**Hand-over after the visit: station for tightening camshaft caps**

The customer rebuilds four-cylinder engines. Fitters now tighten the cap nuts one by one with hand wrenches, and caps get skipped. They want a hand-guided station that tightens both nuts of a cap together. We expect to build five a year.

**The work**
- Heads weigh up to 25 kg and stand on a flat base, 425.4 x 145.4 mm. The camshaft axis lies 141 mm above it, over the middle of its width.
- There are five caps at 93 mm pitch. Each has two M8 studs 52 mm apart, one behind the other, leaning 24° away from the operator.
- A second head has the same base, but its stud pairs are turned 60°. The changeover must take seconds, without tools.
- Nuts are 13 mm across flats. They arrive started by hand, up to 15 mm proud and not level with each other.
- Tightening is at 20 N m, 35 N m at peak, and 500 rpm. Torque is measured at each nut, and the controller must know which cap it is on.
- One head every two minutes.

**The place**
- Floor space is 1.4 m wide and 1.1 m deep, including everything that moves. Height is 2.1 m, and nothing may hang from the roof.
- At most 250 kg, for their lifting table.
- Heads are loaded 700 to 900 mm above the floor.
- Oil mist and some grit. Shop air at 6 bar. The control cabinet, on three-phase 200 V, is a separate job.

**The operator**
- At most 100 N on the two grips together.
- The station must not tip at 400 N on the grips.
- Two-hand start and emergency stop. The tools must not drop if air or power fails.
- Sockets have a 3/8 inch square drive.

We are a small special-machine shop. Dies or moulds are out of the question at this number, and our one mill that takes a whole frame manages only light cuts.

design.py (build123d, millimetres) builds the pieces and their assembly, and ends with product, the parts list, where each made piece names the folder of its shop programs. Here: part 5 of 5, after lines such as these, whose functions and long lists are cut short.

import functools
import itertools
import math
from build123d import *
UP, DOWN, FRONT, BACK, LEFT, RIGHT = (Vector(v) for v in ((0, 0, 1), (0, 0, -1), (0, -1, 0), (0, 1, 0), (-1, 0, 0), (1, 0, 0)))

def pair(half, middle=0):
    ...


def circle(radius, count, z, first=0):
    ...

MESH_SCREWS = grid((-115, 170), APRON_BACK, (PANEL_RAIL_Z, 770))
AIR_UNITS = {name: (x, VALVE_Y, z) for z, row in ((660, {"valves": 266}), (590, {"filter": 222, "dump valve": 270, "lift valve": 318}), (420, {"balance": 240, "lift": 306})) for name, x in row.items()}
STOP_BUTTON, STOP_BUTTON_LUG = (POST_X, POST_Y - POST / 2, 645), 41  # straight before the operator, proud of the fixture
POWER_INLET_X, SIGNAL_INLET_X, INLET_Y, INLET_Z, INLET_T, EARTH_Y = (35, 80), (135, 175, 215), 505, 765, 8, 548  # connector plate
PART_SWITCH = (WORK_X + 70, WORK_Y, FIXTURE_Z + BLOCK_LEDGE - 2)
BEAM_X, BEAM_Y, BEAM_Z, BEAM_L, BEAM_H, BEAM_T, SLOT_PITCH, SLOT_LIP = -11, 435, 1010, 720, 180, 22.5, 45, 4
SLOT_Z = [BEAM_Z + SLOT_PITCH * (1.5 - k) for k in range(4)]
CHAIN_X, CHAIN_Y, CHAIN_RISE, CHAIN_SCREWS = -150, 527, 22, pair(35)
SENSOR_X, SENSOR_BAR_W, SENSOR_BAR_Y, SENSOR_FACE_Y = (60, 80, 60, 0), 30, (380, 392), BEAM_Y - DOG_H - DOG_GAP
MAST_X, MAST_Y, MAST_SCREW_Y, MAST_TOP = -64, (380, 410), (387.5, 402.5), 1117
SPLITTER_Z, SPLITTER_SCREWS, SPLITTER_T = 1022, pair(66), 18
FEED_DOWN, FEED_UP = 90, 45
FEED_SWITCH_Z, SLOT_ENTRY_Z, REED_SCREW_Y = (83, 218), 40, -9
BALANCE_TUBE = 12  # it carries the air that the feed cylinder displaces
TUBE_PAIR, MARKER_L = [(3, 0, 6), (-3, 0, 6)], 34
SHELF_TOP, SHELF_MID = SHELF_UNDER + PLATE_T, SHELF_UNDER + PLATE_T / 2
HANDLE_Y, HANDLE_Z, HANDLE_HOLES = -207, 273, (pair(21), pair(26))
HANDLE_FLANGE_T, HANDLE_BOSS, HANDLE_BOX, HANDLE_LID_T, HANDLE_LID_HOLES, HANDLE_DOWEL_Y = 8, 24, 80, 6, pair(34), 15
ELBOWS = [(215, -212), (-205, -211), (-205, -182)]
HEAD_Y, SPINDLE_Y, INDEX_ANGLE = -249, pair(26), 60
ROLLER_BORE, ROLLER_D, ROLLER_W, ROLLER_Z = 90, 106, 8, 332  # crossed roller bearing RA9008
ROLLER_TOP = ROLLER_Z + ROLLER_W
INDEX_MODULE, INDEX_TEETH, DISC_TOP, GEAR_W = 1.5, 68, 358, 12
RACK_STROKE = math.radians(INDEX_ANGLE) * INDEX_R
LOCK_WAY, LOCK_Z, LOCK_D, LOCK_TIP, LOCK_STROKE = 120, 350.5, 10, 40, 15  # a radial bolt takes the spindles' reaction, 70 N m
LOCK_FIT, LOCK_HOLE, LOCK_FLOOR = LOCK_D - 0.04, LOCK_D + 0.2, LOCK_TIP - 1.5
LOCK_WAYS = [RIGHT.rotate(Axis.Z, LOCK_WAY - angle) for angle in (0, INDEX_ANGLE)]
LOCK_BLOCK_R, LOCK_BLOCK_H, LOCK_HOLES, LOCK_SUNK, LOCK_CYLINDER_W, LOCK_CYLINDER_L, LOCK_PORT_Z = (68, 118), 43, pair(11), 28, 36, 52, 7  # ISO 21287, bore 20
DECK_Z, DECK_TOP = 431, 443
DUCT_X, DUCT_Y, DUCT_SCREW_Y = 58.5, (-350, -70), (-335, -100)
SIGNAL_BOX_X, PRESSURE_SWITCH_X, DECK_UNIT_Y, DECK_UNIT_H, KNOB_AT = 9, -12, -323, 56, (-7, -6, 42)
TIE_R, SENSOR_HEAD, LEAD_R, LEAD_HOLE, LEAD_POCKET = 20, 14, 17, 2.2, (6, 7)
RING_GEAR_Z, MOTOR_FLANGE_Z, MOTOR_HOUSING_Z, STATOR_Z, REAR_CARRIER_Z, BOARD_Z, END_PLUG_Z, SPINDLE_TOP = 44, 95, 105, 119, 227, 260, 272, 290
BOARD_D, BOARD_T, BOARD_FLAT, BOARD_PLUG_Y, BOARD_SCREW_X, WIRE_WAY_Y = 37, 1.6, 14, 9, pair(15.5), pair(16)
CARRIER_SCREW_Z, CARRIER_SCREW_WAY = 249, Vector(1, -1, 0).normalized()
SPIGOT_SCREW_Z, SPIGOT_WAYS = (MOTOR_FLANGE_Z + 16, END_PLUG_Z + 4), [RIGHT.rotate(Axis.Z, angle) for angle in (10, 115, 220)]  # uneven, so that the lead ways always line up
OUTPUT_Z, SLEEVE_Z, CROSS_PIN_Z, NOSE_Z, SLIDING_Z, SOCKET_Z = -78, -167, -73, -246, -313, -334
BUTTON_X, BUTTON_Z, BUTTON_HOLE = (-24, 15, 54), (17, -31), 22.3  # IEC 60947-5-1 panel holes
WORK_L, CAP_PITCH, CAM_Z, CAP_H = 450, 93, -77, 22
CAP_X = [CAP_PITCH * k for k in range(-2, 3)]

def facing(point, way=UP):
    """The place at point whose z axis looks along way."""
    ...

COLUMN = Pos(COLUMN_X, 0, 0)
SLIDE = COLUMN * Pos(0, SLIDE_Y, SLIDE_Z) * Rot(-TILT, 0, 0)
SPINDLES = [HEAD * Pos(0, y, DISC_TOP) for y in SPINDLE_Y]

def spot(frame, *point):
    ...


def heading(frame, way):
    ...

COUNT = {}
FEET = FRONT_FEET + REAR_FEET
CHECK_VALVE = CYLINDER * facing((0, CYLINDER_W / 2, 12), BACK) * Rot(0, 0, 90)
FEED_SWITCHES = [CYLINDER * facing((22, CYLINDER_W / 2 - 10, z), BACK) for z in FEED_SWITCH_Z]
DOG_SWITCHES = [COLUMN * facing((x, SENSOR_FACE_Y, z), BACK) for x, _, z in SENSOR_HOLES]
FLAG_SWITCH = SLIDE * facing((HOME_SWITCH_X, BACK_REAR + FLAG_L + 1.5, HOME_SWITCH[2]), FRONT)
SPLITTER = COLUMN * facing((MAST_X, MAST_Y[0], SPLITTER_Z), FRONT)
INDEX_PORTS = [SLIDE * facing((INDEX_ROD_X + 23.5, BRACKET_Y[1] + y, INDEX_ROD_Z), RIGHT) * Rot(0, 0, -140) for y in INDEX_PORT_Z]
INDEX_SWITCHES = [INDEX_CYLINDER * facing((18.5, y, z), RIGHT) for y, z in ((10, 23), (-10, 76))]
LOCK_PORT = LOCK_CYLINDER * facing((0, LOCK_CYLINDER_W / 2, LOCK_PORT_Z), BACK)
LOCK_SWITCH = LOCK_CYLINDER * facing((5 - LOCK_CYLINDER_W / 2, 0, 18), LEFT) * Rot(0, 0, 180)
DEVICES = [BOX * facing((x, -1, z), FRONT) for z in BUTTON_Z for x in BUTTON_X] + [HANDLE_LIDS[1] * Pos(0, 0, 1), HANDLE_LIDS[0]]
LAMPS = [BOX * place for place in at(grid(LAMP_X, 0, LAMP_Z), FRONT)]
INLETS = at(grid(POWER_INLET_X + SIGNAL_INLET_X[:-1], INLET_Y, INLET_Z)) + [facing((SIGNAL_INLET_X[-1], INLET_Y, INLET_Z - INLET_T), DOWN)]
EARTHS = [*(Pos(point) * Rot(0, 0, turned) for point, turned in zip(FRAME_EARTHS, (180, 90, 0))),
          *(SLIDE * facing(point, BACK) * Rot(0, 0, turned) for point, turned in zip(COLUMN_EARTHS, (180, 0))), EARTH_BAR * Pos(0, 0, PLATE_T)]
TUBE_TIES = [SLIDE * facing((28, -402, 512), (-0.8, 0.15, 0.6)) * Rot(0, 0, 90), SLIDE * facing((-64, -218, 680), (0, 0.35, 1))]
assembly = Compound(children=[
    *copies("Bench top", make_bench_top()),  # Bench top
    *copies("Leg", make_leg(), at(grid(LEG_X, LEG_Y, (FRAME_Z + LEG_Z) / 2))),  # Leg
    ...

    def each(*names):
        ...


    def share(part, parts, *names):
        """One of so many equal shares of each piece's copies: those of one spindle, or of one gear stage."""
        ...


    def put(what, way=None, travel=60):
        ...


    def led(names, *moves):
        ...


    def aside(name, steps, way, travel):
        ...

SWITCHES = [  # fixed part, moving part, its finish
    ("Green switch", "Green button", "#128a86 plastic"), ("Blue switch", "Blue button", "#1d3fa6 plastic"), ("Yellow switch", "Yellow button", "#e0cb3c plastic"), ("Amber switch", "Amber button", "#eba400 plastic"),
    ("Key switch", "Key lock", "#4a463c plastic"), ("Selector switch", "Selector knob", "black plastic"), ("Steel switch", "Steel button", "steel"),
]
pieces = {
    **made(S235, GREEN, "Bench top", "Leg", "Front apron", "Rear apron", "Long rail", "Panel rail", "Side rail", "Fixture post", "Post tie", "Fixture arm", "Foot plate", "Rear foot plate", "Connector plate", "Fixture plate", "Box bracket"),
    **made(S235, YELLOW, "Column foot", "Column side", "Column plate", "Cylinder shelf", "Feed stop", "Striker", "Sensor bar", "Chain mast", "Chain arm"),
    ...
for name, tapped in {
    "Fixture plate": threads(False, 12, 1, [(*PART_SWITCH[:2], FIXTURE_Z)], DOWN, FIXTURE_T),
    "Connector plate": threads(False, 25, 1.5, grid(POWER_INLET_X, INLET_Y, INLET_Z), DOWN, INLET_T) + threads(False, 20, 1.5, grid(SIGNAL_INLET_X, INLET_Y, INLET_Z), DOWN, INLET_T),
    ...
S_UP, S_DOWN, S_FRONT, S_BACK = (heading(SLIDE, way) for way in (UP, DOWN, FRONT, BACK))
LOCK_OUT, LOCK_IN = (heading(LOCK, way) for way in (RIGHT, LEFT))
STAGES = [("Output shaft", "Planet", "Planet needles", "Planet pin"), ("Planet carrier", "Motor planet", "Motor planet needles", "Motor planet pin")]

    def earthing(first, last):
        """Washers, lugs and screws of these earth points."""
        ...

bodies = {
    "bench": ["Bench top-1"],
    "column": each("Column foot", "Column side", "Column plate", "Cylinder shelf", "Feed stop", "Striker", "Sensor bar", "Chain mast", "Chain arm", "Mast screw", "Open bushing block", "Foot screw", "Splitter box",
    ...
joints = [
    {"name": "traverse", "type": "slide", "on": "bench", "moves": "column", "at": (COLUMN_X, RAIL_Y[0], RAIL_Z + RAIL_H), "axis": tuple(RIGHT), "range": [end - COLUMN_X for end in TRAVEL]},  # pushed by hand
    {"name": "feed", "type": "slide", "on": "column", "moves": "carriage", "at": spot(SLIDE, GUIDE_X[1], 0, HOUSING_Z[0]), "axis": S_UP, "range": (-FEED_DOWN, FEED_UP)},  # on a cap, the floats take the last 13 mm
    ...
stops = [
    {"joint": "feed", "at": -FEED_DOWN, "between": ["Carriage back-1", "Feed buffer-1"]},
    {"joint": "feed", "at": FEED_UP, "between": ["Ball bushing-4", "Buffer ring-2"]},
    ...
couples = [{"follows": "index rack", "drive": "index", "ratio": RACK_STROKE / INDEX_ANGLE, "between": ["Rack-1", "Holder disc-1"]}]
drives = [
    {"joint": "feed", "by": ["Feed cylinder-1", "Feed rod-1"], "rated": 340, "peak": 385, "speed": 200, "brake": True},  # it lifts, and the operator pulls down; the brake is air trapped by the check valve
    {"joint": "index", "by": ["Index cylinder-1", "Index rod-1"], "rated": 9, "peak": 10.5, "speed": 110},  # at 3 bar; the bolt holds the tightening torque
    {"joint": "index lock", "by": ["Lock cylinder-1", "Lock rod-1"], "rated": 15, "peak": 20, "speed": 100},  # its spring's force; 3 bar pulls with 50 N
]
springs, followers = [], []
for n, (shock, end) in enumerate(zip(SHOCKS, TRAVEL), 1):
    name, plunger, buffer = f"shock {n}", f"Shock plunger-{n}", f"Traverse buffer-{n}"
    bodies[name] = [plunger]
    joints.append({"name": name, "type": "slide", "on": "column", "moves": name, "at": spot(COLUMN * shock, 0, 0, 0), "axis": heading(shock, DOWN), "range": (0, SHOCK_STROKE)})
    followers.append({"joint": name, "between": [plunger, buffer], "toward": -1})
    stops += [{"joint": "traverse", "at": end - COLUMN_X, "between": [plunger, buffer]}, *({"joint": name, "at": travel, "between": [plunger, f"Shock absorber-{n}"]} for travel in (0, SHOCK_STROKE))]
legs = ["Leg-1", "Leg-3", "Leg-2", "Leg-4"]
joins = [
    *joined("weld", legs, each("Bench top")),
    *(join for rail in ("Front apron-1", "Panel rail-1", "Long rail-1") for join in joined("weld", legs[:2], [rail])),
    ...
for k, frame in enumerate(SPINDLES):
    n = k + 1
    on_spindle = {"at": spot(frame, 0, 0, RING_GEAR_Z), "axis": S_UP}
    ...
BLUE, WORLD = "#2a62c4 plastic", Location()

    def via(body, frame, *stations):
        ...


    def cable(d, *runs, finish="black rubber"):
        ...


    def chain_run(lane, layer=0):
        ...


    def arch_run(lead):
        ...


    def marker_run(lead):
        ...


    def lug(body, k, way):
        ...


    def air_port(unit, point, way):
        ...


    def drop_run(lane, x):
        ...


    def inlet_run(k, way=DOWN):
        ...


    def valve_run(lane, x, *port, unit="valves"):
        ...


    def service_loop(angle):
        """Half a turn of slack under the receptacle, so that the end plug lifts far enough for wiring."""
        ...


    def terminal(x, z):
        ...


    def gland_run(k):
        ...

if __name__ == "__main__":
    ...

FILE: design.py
    def splitter_port(k):
        return via("column", SPLITTER, ((18, 15 * k - 45, 9), LEFT))

    def duct_run(dx, z, port, height=44):
        return via("carriage", SLIDE, ((DUCT_X + dx, DUCT_Y[1], DECK_TOP + z), FRONT), ((DUCT_X + dx, -270, DECK_TOP + z), FRONT), ((DUCT_X + dx - 3, DECK_UNIT_Y + 18 + port, DECK_TOP + 37), (-0.35, -0.8, 0.45)),
                   ((SIGNAL_BOX_X + 17, DECK_UNIT_Y + port, DECK_TOP + height), LEFT))

    def handle_run(k, device):
        x, y = ELBOWS[k]
        floor = HANDLE_Z - HANDLE_BOX / 2
        return via("carriage", device, ((0, -9, -23), DOWN)) + via("carriage", SLIDE, ((x, y, floor + 7), DOWN), ((x, y, floor - 12), DOWN), ((x, y + 10, floor - 22), BACK))

    unit_top = DECK_TOP + DECK_UNIT_H
    cables = [
        *(cable(22, chain_run(lane), finish="black plastic") for lane in pair(44)),  # the two link strands of the energy chain
        *(cable(10, via("head", SPINDLES[k], ((0, 0, SPINDLE_TOP + 95), UP)), arch_run(k)[:1], marker_run(k), arch_run(k)[1:], drop_run(lane, 12), inlet_run(k)) for k, lane in enumerate((24, 13.5))),
        cable(7, via("carriage", SLIDE, ((SIGNAL_BOX_X, DECK_UNIT_Y, unit_top + 14), UP)), marker_run(2), via("carriage", SLIDE, ((-52, -240, 740), (0, 0.3, 1))), arch_run(2), drop_run(4.5, 2), inlet_run(2)),
        cable(6, via("column", SPLITTER, ((0, 75, 9), BACK), ((0, 108, 9), BACK)), via("column", COLUMN, ((MAST_X + 40, 400, 1145), (0.7, 0.7, 0)), ((0, 470, 1112), (0, 1, -0.4))), chain_run(-16), inlet_run(3)),
        # protective bonding: inlet shells, column, and the carriage, whose wire wears a black sleeve in the arch
        cable(3, via("bench", INLETS[0], ((0, -20, 3), FRONT)), via("bench", EARTHS[0], ((-18, 40, 5), RIGHT)), lug("bench", 0, FRONT), finish="green plastic"),
        cable(4, lug("column", 4, BACK), via("column", COLUMN, ((88, 385, 1170), BACK), ((50, 490, 1135), (-0.5, 0.5, -0.6))), chain_run(-14.5, 7), via("bench", WORLD, ((-30, EARTH_Y, 850), DOWN)), lug("bench", 1, FRONT), finish="green plastic"),
        cable(4, lug("carriage", 5, BACK), via("carriage", SLIDE, ((-92, -180, 385), (0.2, 0, 1)), ((-66, -198, 680), (0.1, 0, 1))), arch_run(7),
              via("column", SLIDE, ((-70, 175, 540), (-0.3, -0.5, -0.8)), ((-85, 75, 450), (0, -0.75, -0.65))), lug("column", 3, FRONT)),
        # air: gauge line, both sides of the index cylinder, balance line, the check valve's pilot, the lock, and the feeds of regulators and valves
        cable(6, via("carriage", SLIDE, ((PRESSURE_SWITCH_X, DECK_UNIT_Y - 6, unit_top), UP)), marker_run(3), via("carriage", SLIDE, ((-44, -250, 755), (0.05, 0.45, 1))), arch_run(3),
              via("column", SLIDE, ((-62, 186, 430), DOWN)), via("column", CHECK_VALVE, ((0, 24, 14), FRONT))),
        *(cable(6, via("carriage", port, ((0, -18, 19), (0, -1, 0.5))),
                via("carriage", SLIDE, ((88, -315, 454 - side), (-0.2, -1, 0.25)), ((70, -388, 476 - side), (-0.55, -0.75, 0.35))), via("carriage", TUBE_TIES[0], ((side, 0, 0), UP)),
                via("carriage", SLIDE, ((-20, -368, 554 - side), (-0.5, 0.65, 0.55))), via("carriage", TUBE_TIES[1], ((side, 0, 0), UP)), arch_run(lead), drop_run(lane, -8), valve_run(lane, x, outlet, 16, 18), finish=BLUE)
          for port, (side, _, _), lead, lane, x, outlet in zip(INDEX_PORTS, TUBE_PAIR, (4, 5), (-9, -2.5), (-50, -40), (18, 36))),
        cable(BALANCE_TUBE, via("column", CHECK_VALVE, ((0, -28, 14), FRONT)), via("column", COLUMN, ((74, 485, 1138), (0, 0.4, -1))), chain_run(-26), valve_run(-26, -70, 6, 18, 32, unit="lift valve"), finish=BLUE),
        cable(4, via("column", CHECK_VALVE, ((0, 0, 38), UP)), via("column", COLUMN, ((-4, CHAIN_Y - 14.5, 1140), DOWN)), chain_run(-14.5, -7), valve_run(-14.5, -60, 0, 16, 18), finish=BLUE),
        cable(4, via("carriage", LOCK_PORT, ((0, 0, 16), UP)), via("carriage", SLIDE, ((-66, -206, 680), (0.1, 0, 1))), arch_run(6), drop_run(31, -8), valve_run(31, -80, -30, 16, 18), finish=BLUE),
        cable(8, air_port("filter", (20, 0, 24), RIGHT), air_port("dump valve", (-17, 0, 24), RIGHT), finish=BLUE),
        cable(6, air_port("dump valve", (0, 18, 14), BACK), air_port("valves", (4, -16, 14), BACK), finish=BLUE),
        *(cable(8, air_port("dump valve", (x, -18, 14), FRONT), air_port(unit, (-12, 20, 14), FRONT), finish=BLUE) for unit, x in (("balance", -8), ("lift", 8))),
        *(cable(d, air_port(unit, (12, 20, 32), BACK), air_port("lift valve", (x, -18, 32), BACK), finish=BLUE) for unit, x, d in (("balance", -8, BALANCE_TUBE), ("lift", 8, 8))),
        cable(4, air_port("dump valve", (6, 0, 24), RIGHT), air_port("lift valve", (-17, 0, 24), RIGHT), finish=BLUE),
        # the coils of dump valve and lift valve share the valve block's cable
        *(cable(3, air_port(unit, (-5, 14, 50), BACK), air_port("valves", (x, -16, 22), BACK)) for unit, x in (("dump valve", -12), ("lift valve", 44))),
        # inside each spindle: phases, protective earth, resolver, gauge bridge, board
        *(cable(d, via("head", frame, *stations), finish=finish) for frame in SPINDLES for d, finish, stations in (
            (3, "orange plastic", (((0, -13.2, STATOR_Z + 100), UP), ((0, -15.7, REAR_CARRIER_Z + 1), UP), ((0, -15.8, BOARD_Z), UP), *service_loop(0))),
            (1.8, "green plastic", (((-6, -15.3, BOARD_Z - 3), UP), ((-6, -15.3, BOARD_Z), UP), *service_loop(-45))),
            (1.6, "grey plastic", (((6, -10, REAR_CARRIER_Z + 26), (0, -0.6, 0.8)), ((6, -15.2, BOARD_Z + 1), UP), *service_loop(45))),
            (1.6, "white plastic", (((0, 10, 18), BACK), ((0, TIE_R, 28), UP), ((0, TIE_R, MOTOR_FLANGE_Z - 1), UP), ((0, LEAD_R, MOTOR_FLANGE_Z + LEAD_POCKET[1] + 1), UP), ((0, LEAD_R, BOARD_Z + 4), UP),
                                    ((0, 13, BOARD_Z + 10), FRONT), ((0, BOARD_PLUG_Y - 1, BOARD_Z + BOARD_T), DOWN))),
            (1.6, "red plastic", (((0, 1 - BOARD_PLUG_Y, BOARD_Z + BOARD_T), UP), *service_loop(85))))),
        # column switches
        *(cable(4, via("column", switch, ((0, 0, -60), DOWN)), via("column", COLUMN, ((SENSOR_X[k] - 18, 336, SLOT_Z[k] - drop), (-14, 0, -drop)), ((14, 368, SPLITTER_Z - 15 * k), (-1, 0.3, 0))), splitter_port(3 - k))
          for k, (switch, drop) in enumerate(zip(DOG_SWITCHES, (18, 8, 0)))),
        cable(5, via("column", DOG_SWITCHES[3], ((0, 0, -60), DOWN)), via("column", COLUMN, ((-18, 336, 960), (-0.6, 0, 1)), ((-62, 350, 1006), LEFT), ((-102, 358, 984), (0, 0.5, -1))), via("column", SPLITTER, ((-18, -55, 9), RIGHT))),
        cable(4, via("column", FLAG_SWITCH, ((0, 0, -60), DOWN)), via("column", COLUMN, ((70, 360, 1122), (-1, 0.2, -0.6)), ((14, 381, SPLITTER_Z + 22), (-1, 0, -0.5))), splitter_port(4)),
        *(cable(3, via("column", switch, ((0, 14, 3), (0, 1, 0.4))), via("column", SLIDE, ((30 + 6 * k, 198, 375), DOWN)), via("column", COLUMN, ((30 + 6 * k, 408, 1112), (0, -0.5, -0.8)), ((-8, 394, SPLITTER_Z + 45 - 15 * k), (-1, -0.4, 0))),
                splitter_port(6 - k)) for k, switch in enumerate(FEED_SWITCHES)),
        # carriage switches
        cable(3, handle_run(0, DEVICES[6]), via("carriage", SLIDE, ((205, -160, 222), (-0.3, 0.8, 0.5)), ((152, -95, 320), (-0.3, 0.3, 1)), ((80, -44, 440), (-0.6, 0.1, 0.7))), duct_run(3, 9, -9)),
        cable(3, handle_run(1, DEVICES[7]), via("carriage", SLIDE, ((-182, -178, 212), (0.6, 0.8, 0.1)), ((-150, -150, 315), UP), ((-122, -215, 334), FRONT), ((-95, -290, 332), (0.7, -0.7, 0)), ((0, -331, 332), RIGHT), ((42, -352, 350), (0, -0.4, 1)),
                                                   ((22, -366, 410), (0, 0, 1)), ((22, -362, 460), (-0.3, 0.4, 1)), ((SIGNAL_BOX_X, DECK_UNIT_Y - 15, 478), BACK)), finish="grey plastic"),
        *(cable(2.5, via("carriage", switch, ((0, 14, 3), (0, 1, 0.3))), via("carriage", SLIDE, ((98, -82 + 6 * k, 412), (-0.1, 0.7, 0.7)), ((74, -52, 458 + 5 * k), (-1, 0, 0.3))), duct_run(-3 * k, 16 + 5 * k, 9 * k))
          for k, switch in enumerate(INDEX_SWITCHES)),
        cable(2.5, via("carriage", LOCK_SWITCH, ((0, 14, 3), (0, 1, 0.4))), via("carriage", SLIDE, ((-48, -70, 380), (0.6, 0.3, 0.7)), ((40, -50, 446), (1, 0, 0.3))), duct_run(-3, 6, 4.5, 35)),
        cable(2.5, via("carriage", SLIDE, ((PRESSURE_SWITCH_X + 7, DECK_UNIT_Y, DECK_TOP + 20), RIGHT), ((SIGNAL_BOX_X - 11, DECK_UNIT_Y, DECK_TOP + 20), RIGHT))),
        # operator box
        *(cable(2.5, via("bench", device, ((0, 0, -28), DOWN)), terminal(BUTTON_X[k % 3] - 4, 3 - 10 * (k // 3)), finish=BLUE) for k, device in enumerate(DEVICES[:6])),
        *(cable(2.5, via("bench", lamp, ((0, 0, -24), DOWN)), terminal(-48, 3 - 10 * k), finish=BLUE) for k, lamp in enumerate(LAMPS)),
        cable(4, via("bench", Pos(PART_SWITCH), ((0, 0, -60), DOWN), ((45, 45, -82), (0.7, 0.7, 0))), via("bench", WORLD, ((240, -25, 738), RIGHT)), gland_run(0)),
        cable(6, via("bench", facing(AIR_UNITS["valves"], FRONT), ((50, 0, 14), RIGHT)), via("bench", WORLD, ((342, -22, 700), UP)), gland_run(1)),
        cable(6, via("bench", facing(STOP_BUTTON, FRONT), ((33, 0, 26), RIGHT)), via("bench", WORLD, ((5, -150, 660), (0.1, 1, 0.4)), ((70, -48, 716), (0.7, 0.7, 0.1)), ((240, -25, 728), RIGHT)), gland_run(2)),
        cable(8, inlet_run(4, UP), via("bench", WORLD, ((230, 440, 620), FRONT), ((330, 80, 725), FRONT), ((335, 0, 725), FRONT)), gland_run(3)),
    ]

    def gear_stage(k, stage):
        """Each planet slides into its window with its needles and washers, and its pin is pressed through."""
        cage, planet, needles, pin = STAGES[stage]
        steps = [put(share(k, 2, cage))]
        for n, way in enumerate(circle(1, 3, 0), 3 * k):
            lower, upper = share(n + 3 * (k + stage), 12, "Thrust washer")
            stack = [put(lower), *(put(copy, S_UP, 20) for copy in (*share(n, 6, planet, needles), upper))]
            steps += [*aside(f"{planet.lower()} set {n + 1}", stack, heading(SLIDE, way), 20), put(share(n, 6, pin), S_UP, 30)]
        return steps

    def spindle_steps(k):
        def its(*names):
            return share(k, 2, *names)

        bearings = [share(2 * k + end, 4, "Rotor bearing outer ring", "Rotor bearing inner ring") for end in (0, 1)]
        screws = [[put(screw, heading(SLIDE, way), 15) for screw, way in zip(share(2 * k + end, 4, "Spigot screw"), SPIGOT_WAYS)] for end in (0, 1)]
        return aside(f"spindle {k + 1}", [
            put(its("Sensor tube")), put(its("Strain gauges"), S_BACK, 30), put(its("Needle bearing"), S_DOWN, 15), put(its("Ring dowel"), S_UP, 15),
            *aside(f"output stage {k + 1}", [*gear_stage(k, 0), put(its("Output bearing outer ring", "Output bearing inner ring"), S_DOWN, 135), put(its("Output circlip"), S_DOWN, 125)], S_UP, 140),
            put(its("Ring gear"), S_UP, 30),
            *aside(f"motor stage {k + 1}", gear_stage(k, 1), S_UP, 55),
            put(its("Gear sleeve"), S_UP, 90), put(its("Motor flange"), S_UP, 15), put(its("Tie screw"), S_DOWN, 100), put(its("Housing O-ring")[:1], S_UP, 15),
            *aside(f"rotor {k + 1}", [put(its("Rotor shaft")), put(its("Rotor"), S_UP, 135), put(bearings[0], S_DOWN, 35), put(bearings[1], S_UP, 35)], S_UP, 45),
            *aside(f"stator {k + 1}", [put(its("Motor housing")), put(its("Stator"), S_DOWN, 120)], S_UP, 160), *screws[0],
            put(its("Wave washer"), S_UP), put(its("Rear carrier"), S_UP), *(put(its(name), heading(SLIDE, CARRIER_SCREW_WAY), 15) for name in ("Carrier washer", "Carrier screw")), put(its("Resolver stator", "Resolver rotor"), S_UP),
            put(its("Motor earth lug"), S_UP, 35), put(its("Motor earth screw"), S_UP, 40), put(its("Board spacer"), S_UP, 35), put(its("Preamplifier board"), S_UP, 35), put(its("Board screw"), S_UP, 40),
            *aside(f"end plug {k + 1}", [put(its("End plug")), put(its("Housing O-ring")[1:], S_DOWN, 15), put(f"Receptacle-{k + 1}", S_UP, 15)], S_UP, 20), *screws[1],
            put(its("Drive sleeve"), S_DOWN, 30), put(its("Cross pin"), S_FRONT, 25),
        ], S_UP, 330)

    def nose_steps(k):
        def its(name):
            return share(k, 2, name)

        return [
            *aside(f"nose {k + 1}", [put(its("Nose tube")), put(its("Guide bush"), S_UP, 200), put(its("Lip seal"), S_DOWN, 10), put(its("Sliding shaft"), S_UP, 295), put(its("Float spring"), S_UP, 130),
                                     put(its("Socket"), S_DOWN, 20), put(its("Socket pin"), RIGHT, 20), put(its("Socket ring"), S_DOWN, 35)], S_DOWN, 160),
        ]

    def device_steps(k, unit, front):
        return [*([put(f"Legend plate-{k}", front, 10)] if k <= COUNT["Legend plate"] else []), put(unit, front, 35), put(f"Switch nut-{k}", -Vector(front), 30)]

    def handle_steps(k, way, box, device, unit):
        def its(name):
            return share(k, 2, name)

        return [
            put(its("Handle flange"), way, 20), put(its("Flange screw"), way, 40), put(its("Box dowel"), way, 15), put(box, way, 15),
            put(its("Handle spacer"), S_FRONT), put(its("Handle bar"), way, 105), put(its("Grip"), way, 115),
            *aside(f"handle lid {k + 1}", [put(its("Handle lid")), *device_steps(device, unit, S_FRONT)], S_FRONT, 35), put(its("Handle lid screw"), S_FRONT, 15),
        ]

    order = [
        put("Bench top"), put(legs, DOWN, 20), put("Front apron", FRONT), put("Rear apron", BACK), put("Panel rail", FRONT), put("Long rail", DOWN, 180), put("Side rail", DOWN, 180),
        put("Post tie", FRONT, 20), put("Fixture post", FRONT, 20), put("Fixture arm", FRONT, 20), put("Connector plate", BACK), put(each("Foot plate", "Rear foot plate"), DOWN, 20),
        *(step for k in range(len(FEET)) for step in aside(f"foot {k + 1}", [put(f"Levelling foot-{k + 1}"), put(f"Foot nut-{k + 1}", UP)], DOWN, 45)),
        *(put(names, UP, 20) for names in earthing(0, 3)),
        put(each("Inlet coupler", "Signal coupler")[:-1], UP, 25), put(each("Cable plug", "Signal plug")[2:-1], UP, 20), put(each("Signal coupler")[-1:], DOWN, 25), put(each("Signal plug")[-1:], DOWN, 20),
        put(each("Rivet nut")[:len(MESH_SCREWS)], BACK, 20), put(each("Rivet nut")[len(MESH_SCREWS):], FRONT, 20),
        led(each("Mesh panel"), BACK * 60, DOWN * 100, BACK * 450), put("Mesh screw", BACK, 25),
        *aside("air set", [put("Valve plate"), put(each("Filter regulator", "Dump valve", "Lift valve", "Balance regulator", "Lift regulator", "Valve block"), FRONT, 20),
                           put("Air nipple", LEFT, 15), put("Relief valve", RIGHT, 15), put("Air unit screw", BACK, 15)], FRONT, 30), put("Valve plate screw", FRONT, 15),
        put(each("Emergency stop box", "Emergency stop button"), FRONT, 20), put("Lug screw", FRONT, 15),
        put("Fixture plate", FRONT, 200), put("Fixture washer", DOWN, 10), put("Fixture screw", DOWN), put("Locating block", UP),
        put("Locator sleeve", UP), put("Locator screw", UP), put("Proximity switch-6", UP, 65), put("Sensor nut-6", DOWN, 45),
        *(put(share(k, 2, "Rail support", "Traverse shaft"), UP, 20) for k in (0, 1)), put("Rail screw", UP, 45),
        *aside("column", [
            put("Column foot"), put("Striker", DOWN, 20), put(each("Sensor bar", "Chain mast"), UP, 20), put("Column side", UP, 20),
            *aside("column plate", [put("Column plate"), put("Cylinder shelf", S_BACK, 20), put("Feed stop", S_FRONT, 20)], S_FRONT, 140),
            put("Open bushing block", DOWN, 50), *(led(share(k, 4, "Foot screw"), UP * 70, *[FRONT * 70] * (k % 2), (RIGHT if k > 1 else LEFT) * 150) for k in range(4)),
            *(put(share(k, 2, *names), way, 130) for k, way in enumerate((LEFT, RIGHT)) for names in (("Shock absorber", "Shock plunger"), ("Shock nut",))),
            *(put(names, S_BACK, 20) for names in earthing(3, 5)),
            put(each("Proximity switch")[:4], BACK, 65), *(led([nut], FRONT * 28, LEFT * aside_by, BACK * 100) for nut, aside_by in zip(each("Sensor nut"), (35, 55, 35, 35))),
            put("Proximity switch-5", S_FRONT, 200), put("Sensor nut-5", S_FRONT, 200),
            led(each("Splitter box"), LEFT * 35, BACK * 100), led(each("Splitter screw"), FRONT * 28, LEFT * 35, BACK * 120),
        ], RIGHT, 620),
        *(step for k, way in enumerate((RIGHT, LEFT)) for step in aside(f"end stop {k + 1}", [put(f"End stop-{k + 1}"), put(f"Traverse buffer-{k + 1}", way, 20)], UP, 50)), put("End stop screw", UP),
        put(each("Feed cylinder", "Feed rod"), S_UP, 320), put("Check valve", S_BACK), put("Silencer", S_UP, 30), led(each("Cylinder screw"), Vector(S_DOWN) * 30, Vector(S_BACK) * 250),
        *(led([f"Reed switch-{k + 1}"], Vector(S_DOWN) * (FEED_SWITCH_Z[k] - SLOT_ENTRY_Z), Vector(S_BACK) * 60) for k in (1, 0)), put(each("Reed screw")[:2], S_BACK),
        put("Rod nut", S_DOWN, 45), put("Coupling", S_DOWN, 35),
        *aside("cable guide", [put("Cable guide"), put("Grommet", S_UP, 15)], S_UP, 20), put("Cable guide screw", S_UP, 20),
        *aside("feed buffer", [put("Feed buffer"), put("Buffer nut", S_DOWN, 50)], S_UP, 50),
        put("Shaft support", S_FRONT, 80), put("Support screw", S_FRONT, 70),
        *aside("carriage", [
            put("Shelf"), put("Shelf dowel", S_BACK, 15), put("Gusset", S_DOWN, 20), put("Gusset screw", S_UP, 30), put("Carriage back", S_BACK, 20), put("Back screw", S_BACK, 30),
            *(step for k in range(4) for step in aside(f"bushing {k + 1}", [put(f"Bushing housing-{k + 1}"), put(f"Ball bushing-{k + 1}", S_UP, 45), put(f"Circlip-{k + 1}", S_UP, 15), put(f"Circlip-{k + 5}", S_DOWN, 15)], S_BACK, 20)),
            put("Housing screw", S_FRONT, 25), put("Switch flag", S_BACK, 50), put("Flag screw", S_BACK, 40),
            put(each("Earth bar", "Guard bar"), S_UP, 110), put("Earth bar screw", S_DOWN, 30), put("Guard screw", S_UP, 35), *(put(names, S_UP, 20) for names in earthing(5, 6)),
            put("Bearing housing", S_UP, 110),
            *aside("holder", [put("Holder disc"), put("Torque dowel", S_UP, 15), put("Hub dowel", S_DOWN, 15), put("Retaining ring", S_DOWN, 30),
                              put(each("Crossed roller outer ring", "Crossed roller inner ring"), S_DOWN, 25), put("Holder hub", S_DOWN, 20), put("Hub screw", S_DOWN, 40)], S_UP, 120),
            put("Ring screw", S_UP, 45),
            put(each("Profile rail", "Rail carriage"), S_UP, 110), put(each("Profile rail screw")[2:], S_UP, 50),
            put(each("Profile rail screw")[:2], S_UP, 50) | {"aside": {"Rail carriage-1": tuple(Vector(S_BACK) * RACK_STROKE)}},
            *aside("rack", [put("Rack slide"), put("Rack", LEFT, 25), put("Rod block", S_UP, 20), put("Rack screw", S_DOWN, 50)], S_UP, 110), put("Slide screw", S_UP, 70),
            {"group": "index lock", "steps": [put(each("Lock cylinder", "Lock rod")), put("Lock bolt", LOCK_IN, 15), put("Lock block", LOCK_IN, 85), put("Lock cylinder screw", LOCK_IN, 70),
                                              put("Push-in fitting", heading(LOCK_PORT, UP), 10), put("Reed switch-5", LOCK_OUT), put("Reed screw-5", heading(LOCK_SWITCH, UP), 15)]},
            led(["@index lock"], Vector(LOCK_OUT) * (LOCK_STROKE + 1), Vector(S_UP) * 110), put("Lock dowel", S_DOWN, 25),
            put("Lock screw", S_UP, 60), put(each("Deck pillar", "Index stop"), S_UP, 110),
            *aside("index cylinder", [put("Index bracket"), put(each("Index cylinder", "Index rod"), S_BACK, 80), put(each("Reed switch")[2:4], S_BACK, 100),
                                      put(each("Speed controller") + each("Reed screw")[2:4], RIGHT), put("Index cylinder screw", S_FRONT, 25), put("Stop screw-2", S_BACK, 25), put("Stop nut-2", S_BACK, 35)], S_UP, 110),
            put("Shelf screw", S_DOWN, 25), put("Index rod screw", S_FRONT, 45), put("Stop screw-1", S_FRONT, 30), put("Stop nut-1", S_FRONT, 25),
        ], S_FRONT, 80),
        put("Buffer ring", S_FRONT, 80), put("Guide shaft", S_UP, 540), led(each("Pinch screw"), RIGHT * 50, Vector(S_FRONT) * 500),
        *aside("drive arm", [put("Centre plate"), put("Drive arm", S_BACK, 20)], S_FRONT, 500), put("Centre screw", S_FRONT, 25),
        *spindle_steps(1), *spindle_steps(0), put("Spindle screw", S_UP, 30),
        put("Oval plate", S_DOWN, 140), *nose_steps(0), *nose_steps(1),
        *aside("deck", [put("Deck"), put("Junction box", S_UP, 20), put("Pressure switch", S_UP, 80), put("Pressure knob", LEFT, 20), put("Knob screw", S_BACK, 10), put("Deck unit screw", S_DOWN, 25)], S_UP, 260),
        put(each("Deck screw", "Deck rear screw"), S_UP, 25), put("Wiring duct", S_UP, 230), put("Duct screw", S_UP, 40), put(each("Cable plug")[:2], S_UP, 20),
        *handle_steps(0, LEFT, "Left handle box", 8, ["Steel switch-1", "Steel button-1"]), *handle_steps(1, RIGHT, "Right handle box", 7, ["Green switch-2", "Green button-2"]), put("Elbow gland", S_DOWN, 15),
        put("Beam post", BACK), put("Post screw", UP, 80),
        *aside("beam", [put("Dog beam"), put("Slot nut", RIGHT, BEAM_L), put(each("Beam plate", "Dog"), FRONT, 20), put("Beam screw", FRONT, 20)], RIGHT, 10), put("Beam plate screw", FRONT, 20),
        *aside("tray", [put("Chain tray"), put("Chain end-1", UP, 20), put("Chain screw", DOWN, 15)], BACK, 20), put("Tray screw", BACK, 15),
        put("Chain arm", BACK, 120), put("Mast screw", UP, 20), put("Chain end-2", BACK, 130), put("Chain arm screw", UP, 20),
        {"put": each("Spindle cable marker", "Signal cable marker", "Gauge line marker"), "in_place": "threaded"}, {"put": each("Cable tie", "Tube tie"), "in_place": "tied"},
        *aside("operator box", [
            put("Operator box"), put("Box gland", DOWN, 15), put("Gland nut", UP, 15), put("Trunk gland", DOWN, 15), put("Trunk gland nut", UP, 15),
            put("Box bracket", BACK, 20), put(each("Lid pillar", "Terminal strip"), FRONT, 120), put(each("Box screw", "Terminal screw"), BACK, 20),
            put("Lid gasket", FRONT, 20),
            *aside("operator lid", [
                put("Operator lid"), put(each("Pilot lamp", "Lamp tag"), FRONT, 30), put("Lamp nut", BACK, 25),
                *(step for k, (body, cap, _) in enumerate(SWITCHES[:6]) for step in device_steps(k + 1, [body + "-1", cap + "-1"], FRONT)),
            ], FRONT, 35),
            put("Lid screw", FRONT, 15),
        ], UP, 60),
        put("Box foot screw", UP, 15),
        put(each("Cylinder head", "Camshaft", "Camshaft cap", "Manifold stud", "Manifold nut", "Cover stud"), UP, 30),
    ]

    def tighten(cap):
        """The column goes to a cap, the sockets come down on its nuts and float back, both spindles run, and the carriage lifts."""
        seated = CAM_Z + CAP_H + 2 - DISC_TOP - SOCKET_Z
        floats = ("float 1", "float 2")
        return [
            {"move": {"traverse": CAP_X[cap]}, "seconds": 0.7},
            {"move": {"feed": seated}, "seconds": 0.6},
            {"move": {"feed": -FEED_DOWN, **dict.fromkeys(floats, seated + FEED_DOWN)}, "seconds": 0.2},
            {"move": dict.fromkeys(("spindle 1", "spindle 2"), -360 * (cap + 2)), "seconds": 0.8, "steady": True},
            {"move": {"feed": seated, **dict.fromkeys(floats, 0)}, "seconds": 0.2},
            {"move": {"feed": FEED_UP}, "seconds": 0.6},
        ]

    def index_to(angle, **others):
        """The bolt draws back, the head turns, and the bolt shoots again."""
        return [{"move": {"index lock": LOCK_STROKE}, "seconds": 0.15}, {"move": {"index": angle, **others}, "seconds": 0.7}, {"move": {"index lock": 0}, "seconds": 0.15}]

    # The lock bolt and its holes lie at one height over the seats of block and disc
    tolerances = {
        "Lock block": {"datums": [(sum(LOCK_BLOCK_R) / 2, 0, SHELF_TOP)], "features": [{"at": (LOCK_BLOCK_R[0] + LOCK_D, 0, LOCK_Z), "d": LOCK_D, "size": "H7", "position": 0.05}]},
        "Holder disc": {"datums": [(ROLLER_BORE / 2 + 1, 0, ROLLER_TOP - DISC_TOP)], "features": [{"at": tuple(way * (LOCK_TIP + LOCK_D / 2) + UP * (LOCK_Z - DISC_TOP)), "d": LOCK_HOLE, "position": 0.1} for way in LOCK_WAYS]},
    }

    product = {
        "name": "Hand-guided twin-spindle nutrunner station",
        "yearly": 5,
        "pieces": pieces,
        "bodies": bodies,
        "joins": joins,
        "joints": joints,
        "stops": stops,
        "couples": couples,
        "followers": followers,
        "springs": springs,
        "drives": drives,
        "tools": [{"on": f"Socket-{k + 1}", "at": spot(frame, 0, 0, SOCKET_Z), "payload_kg": 0.05} for k, frame in enumerate(SPINDLES)],  # a socket carries only a fastener
        "tolerances": tolerances,
        "cables": cables,
        "order": order,
        "carries": [{"on": each("Locating block"), "newtons": 250}],
        "show": [*tighten(0), *tighten(2), *tighten(4), *index_to(INDEX_ANGLE), *index_to(0, feed=0, traverse=0)],
        "spec": {"grams": 220000, "volts": 200},
    }
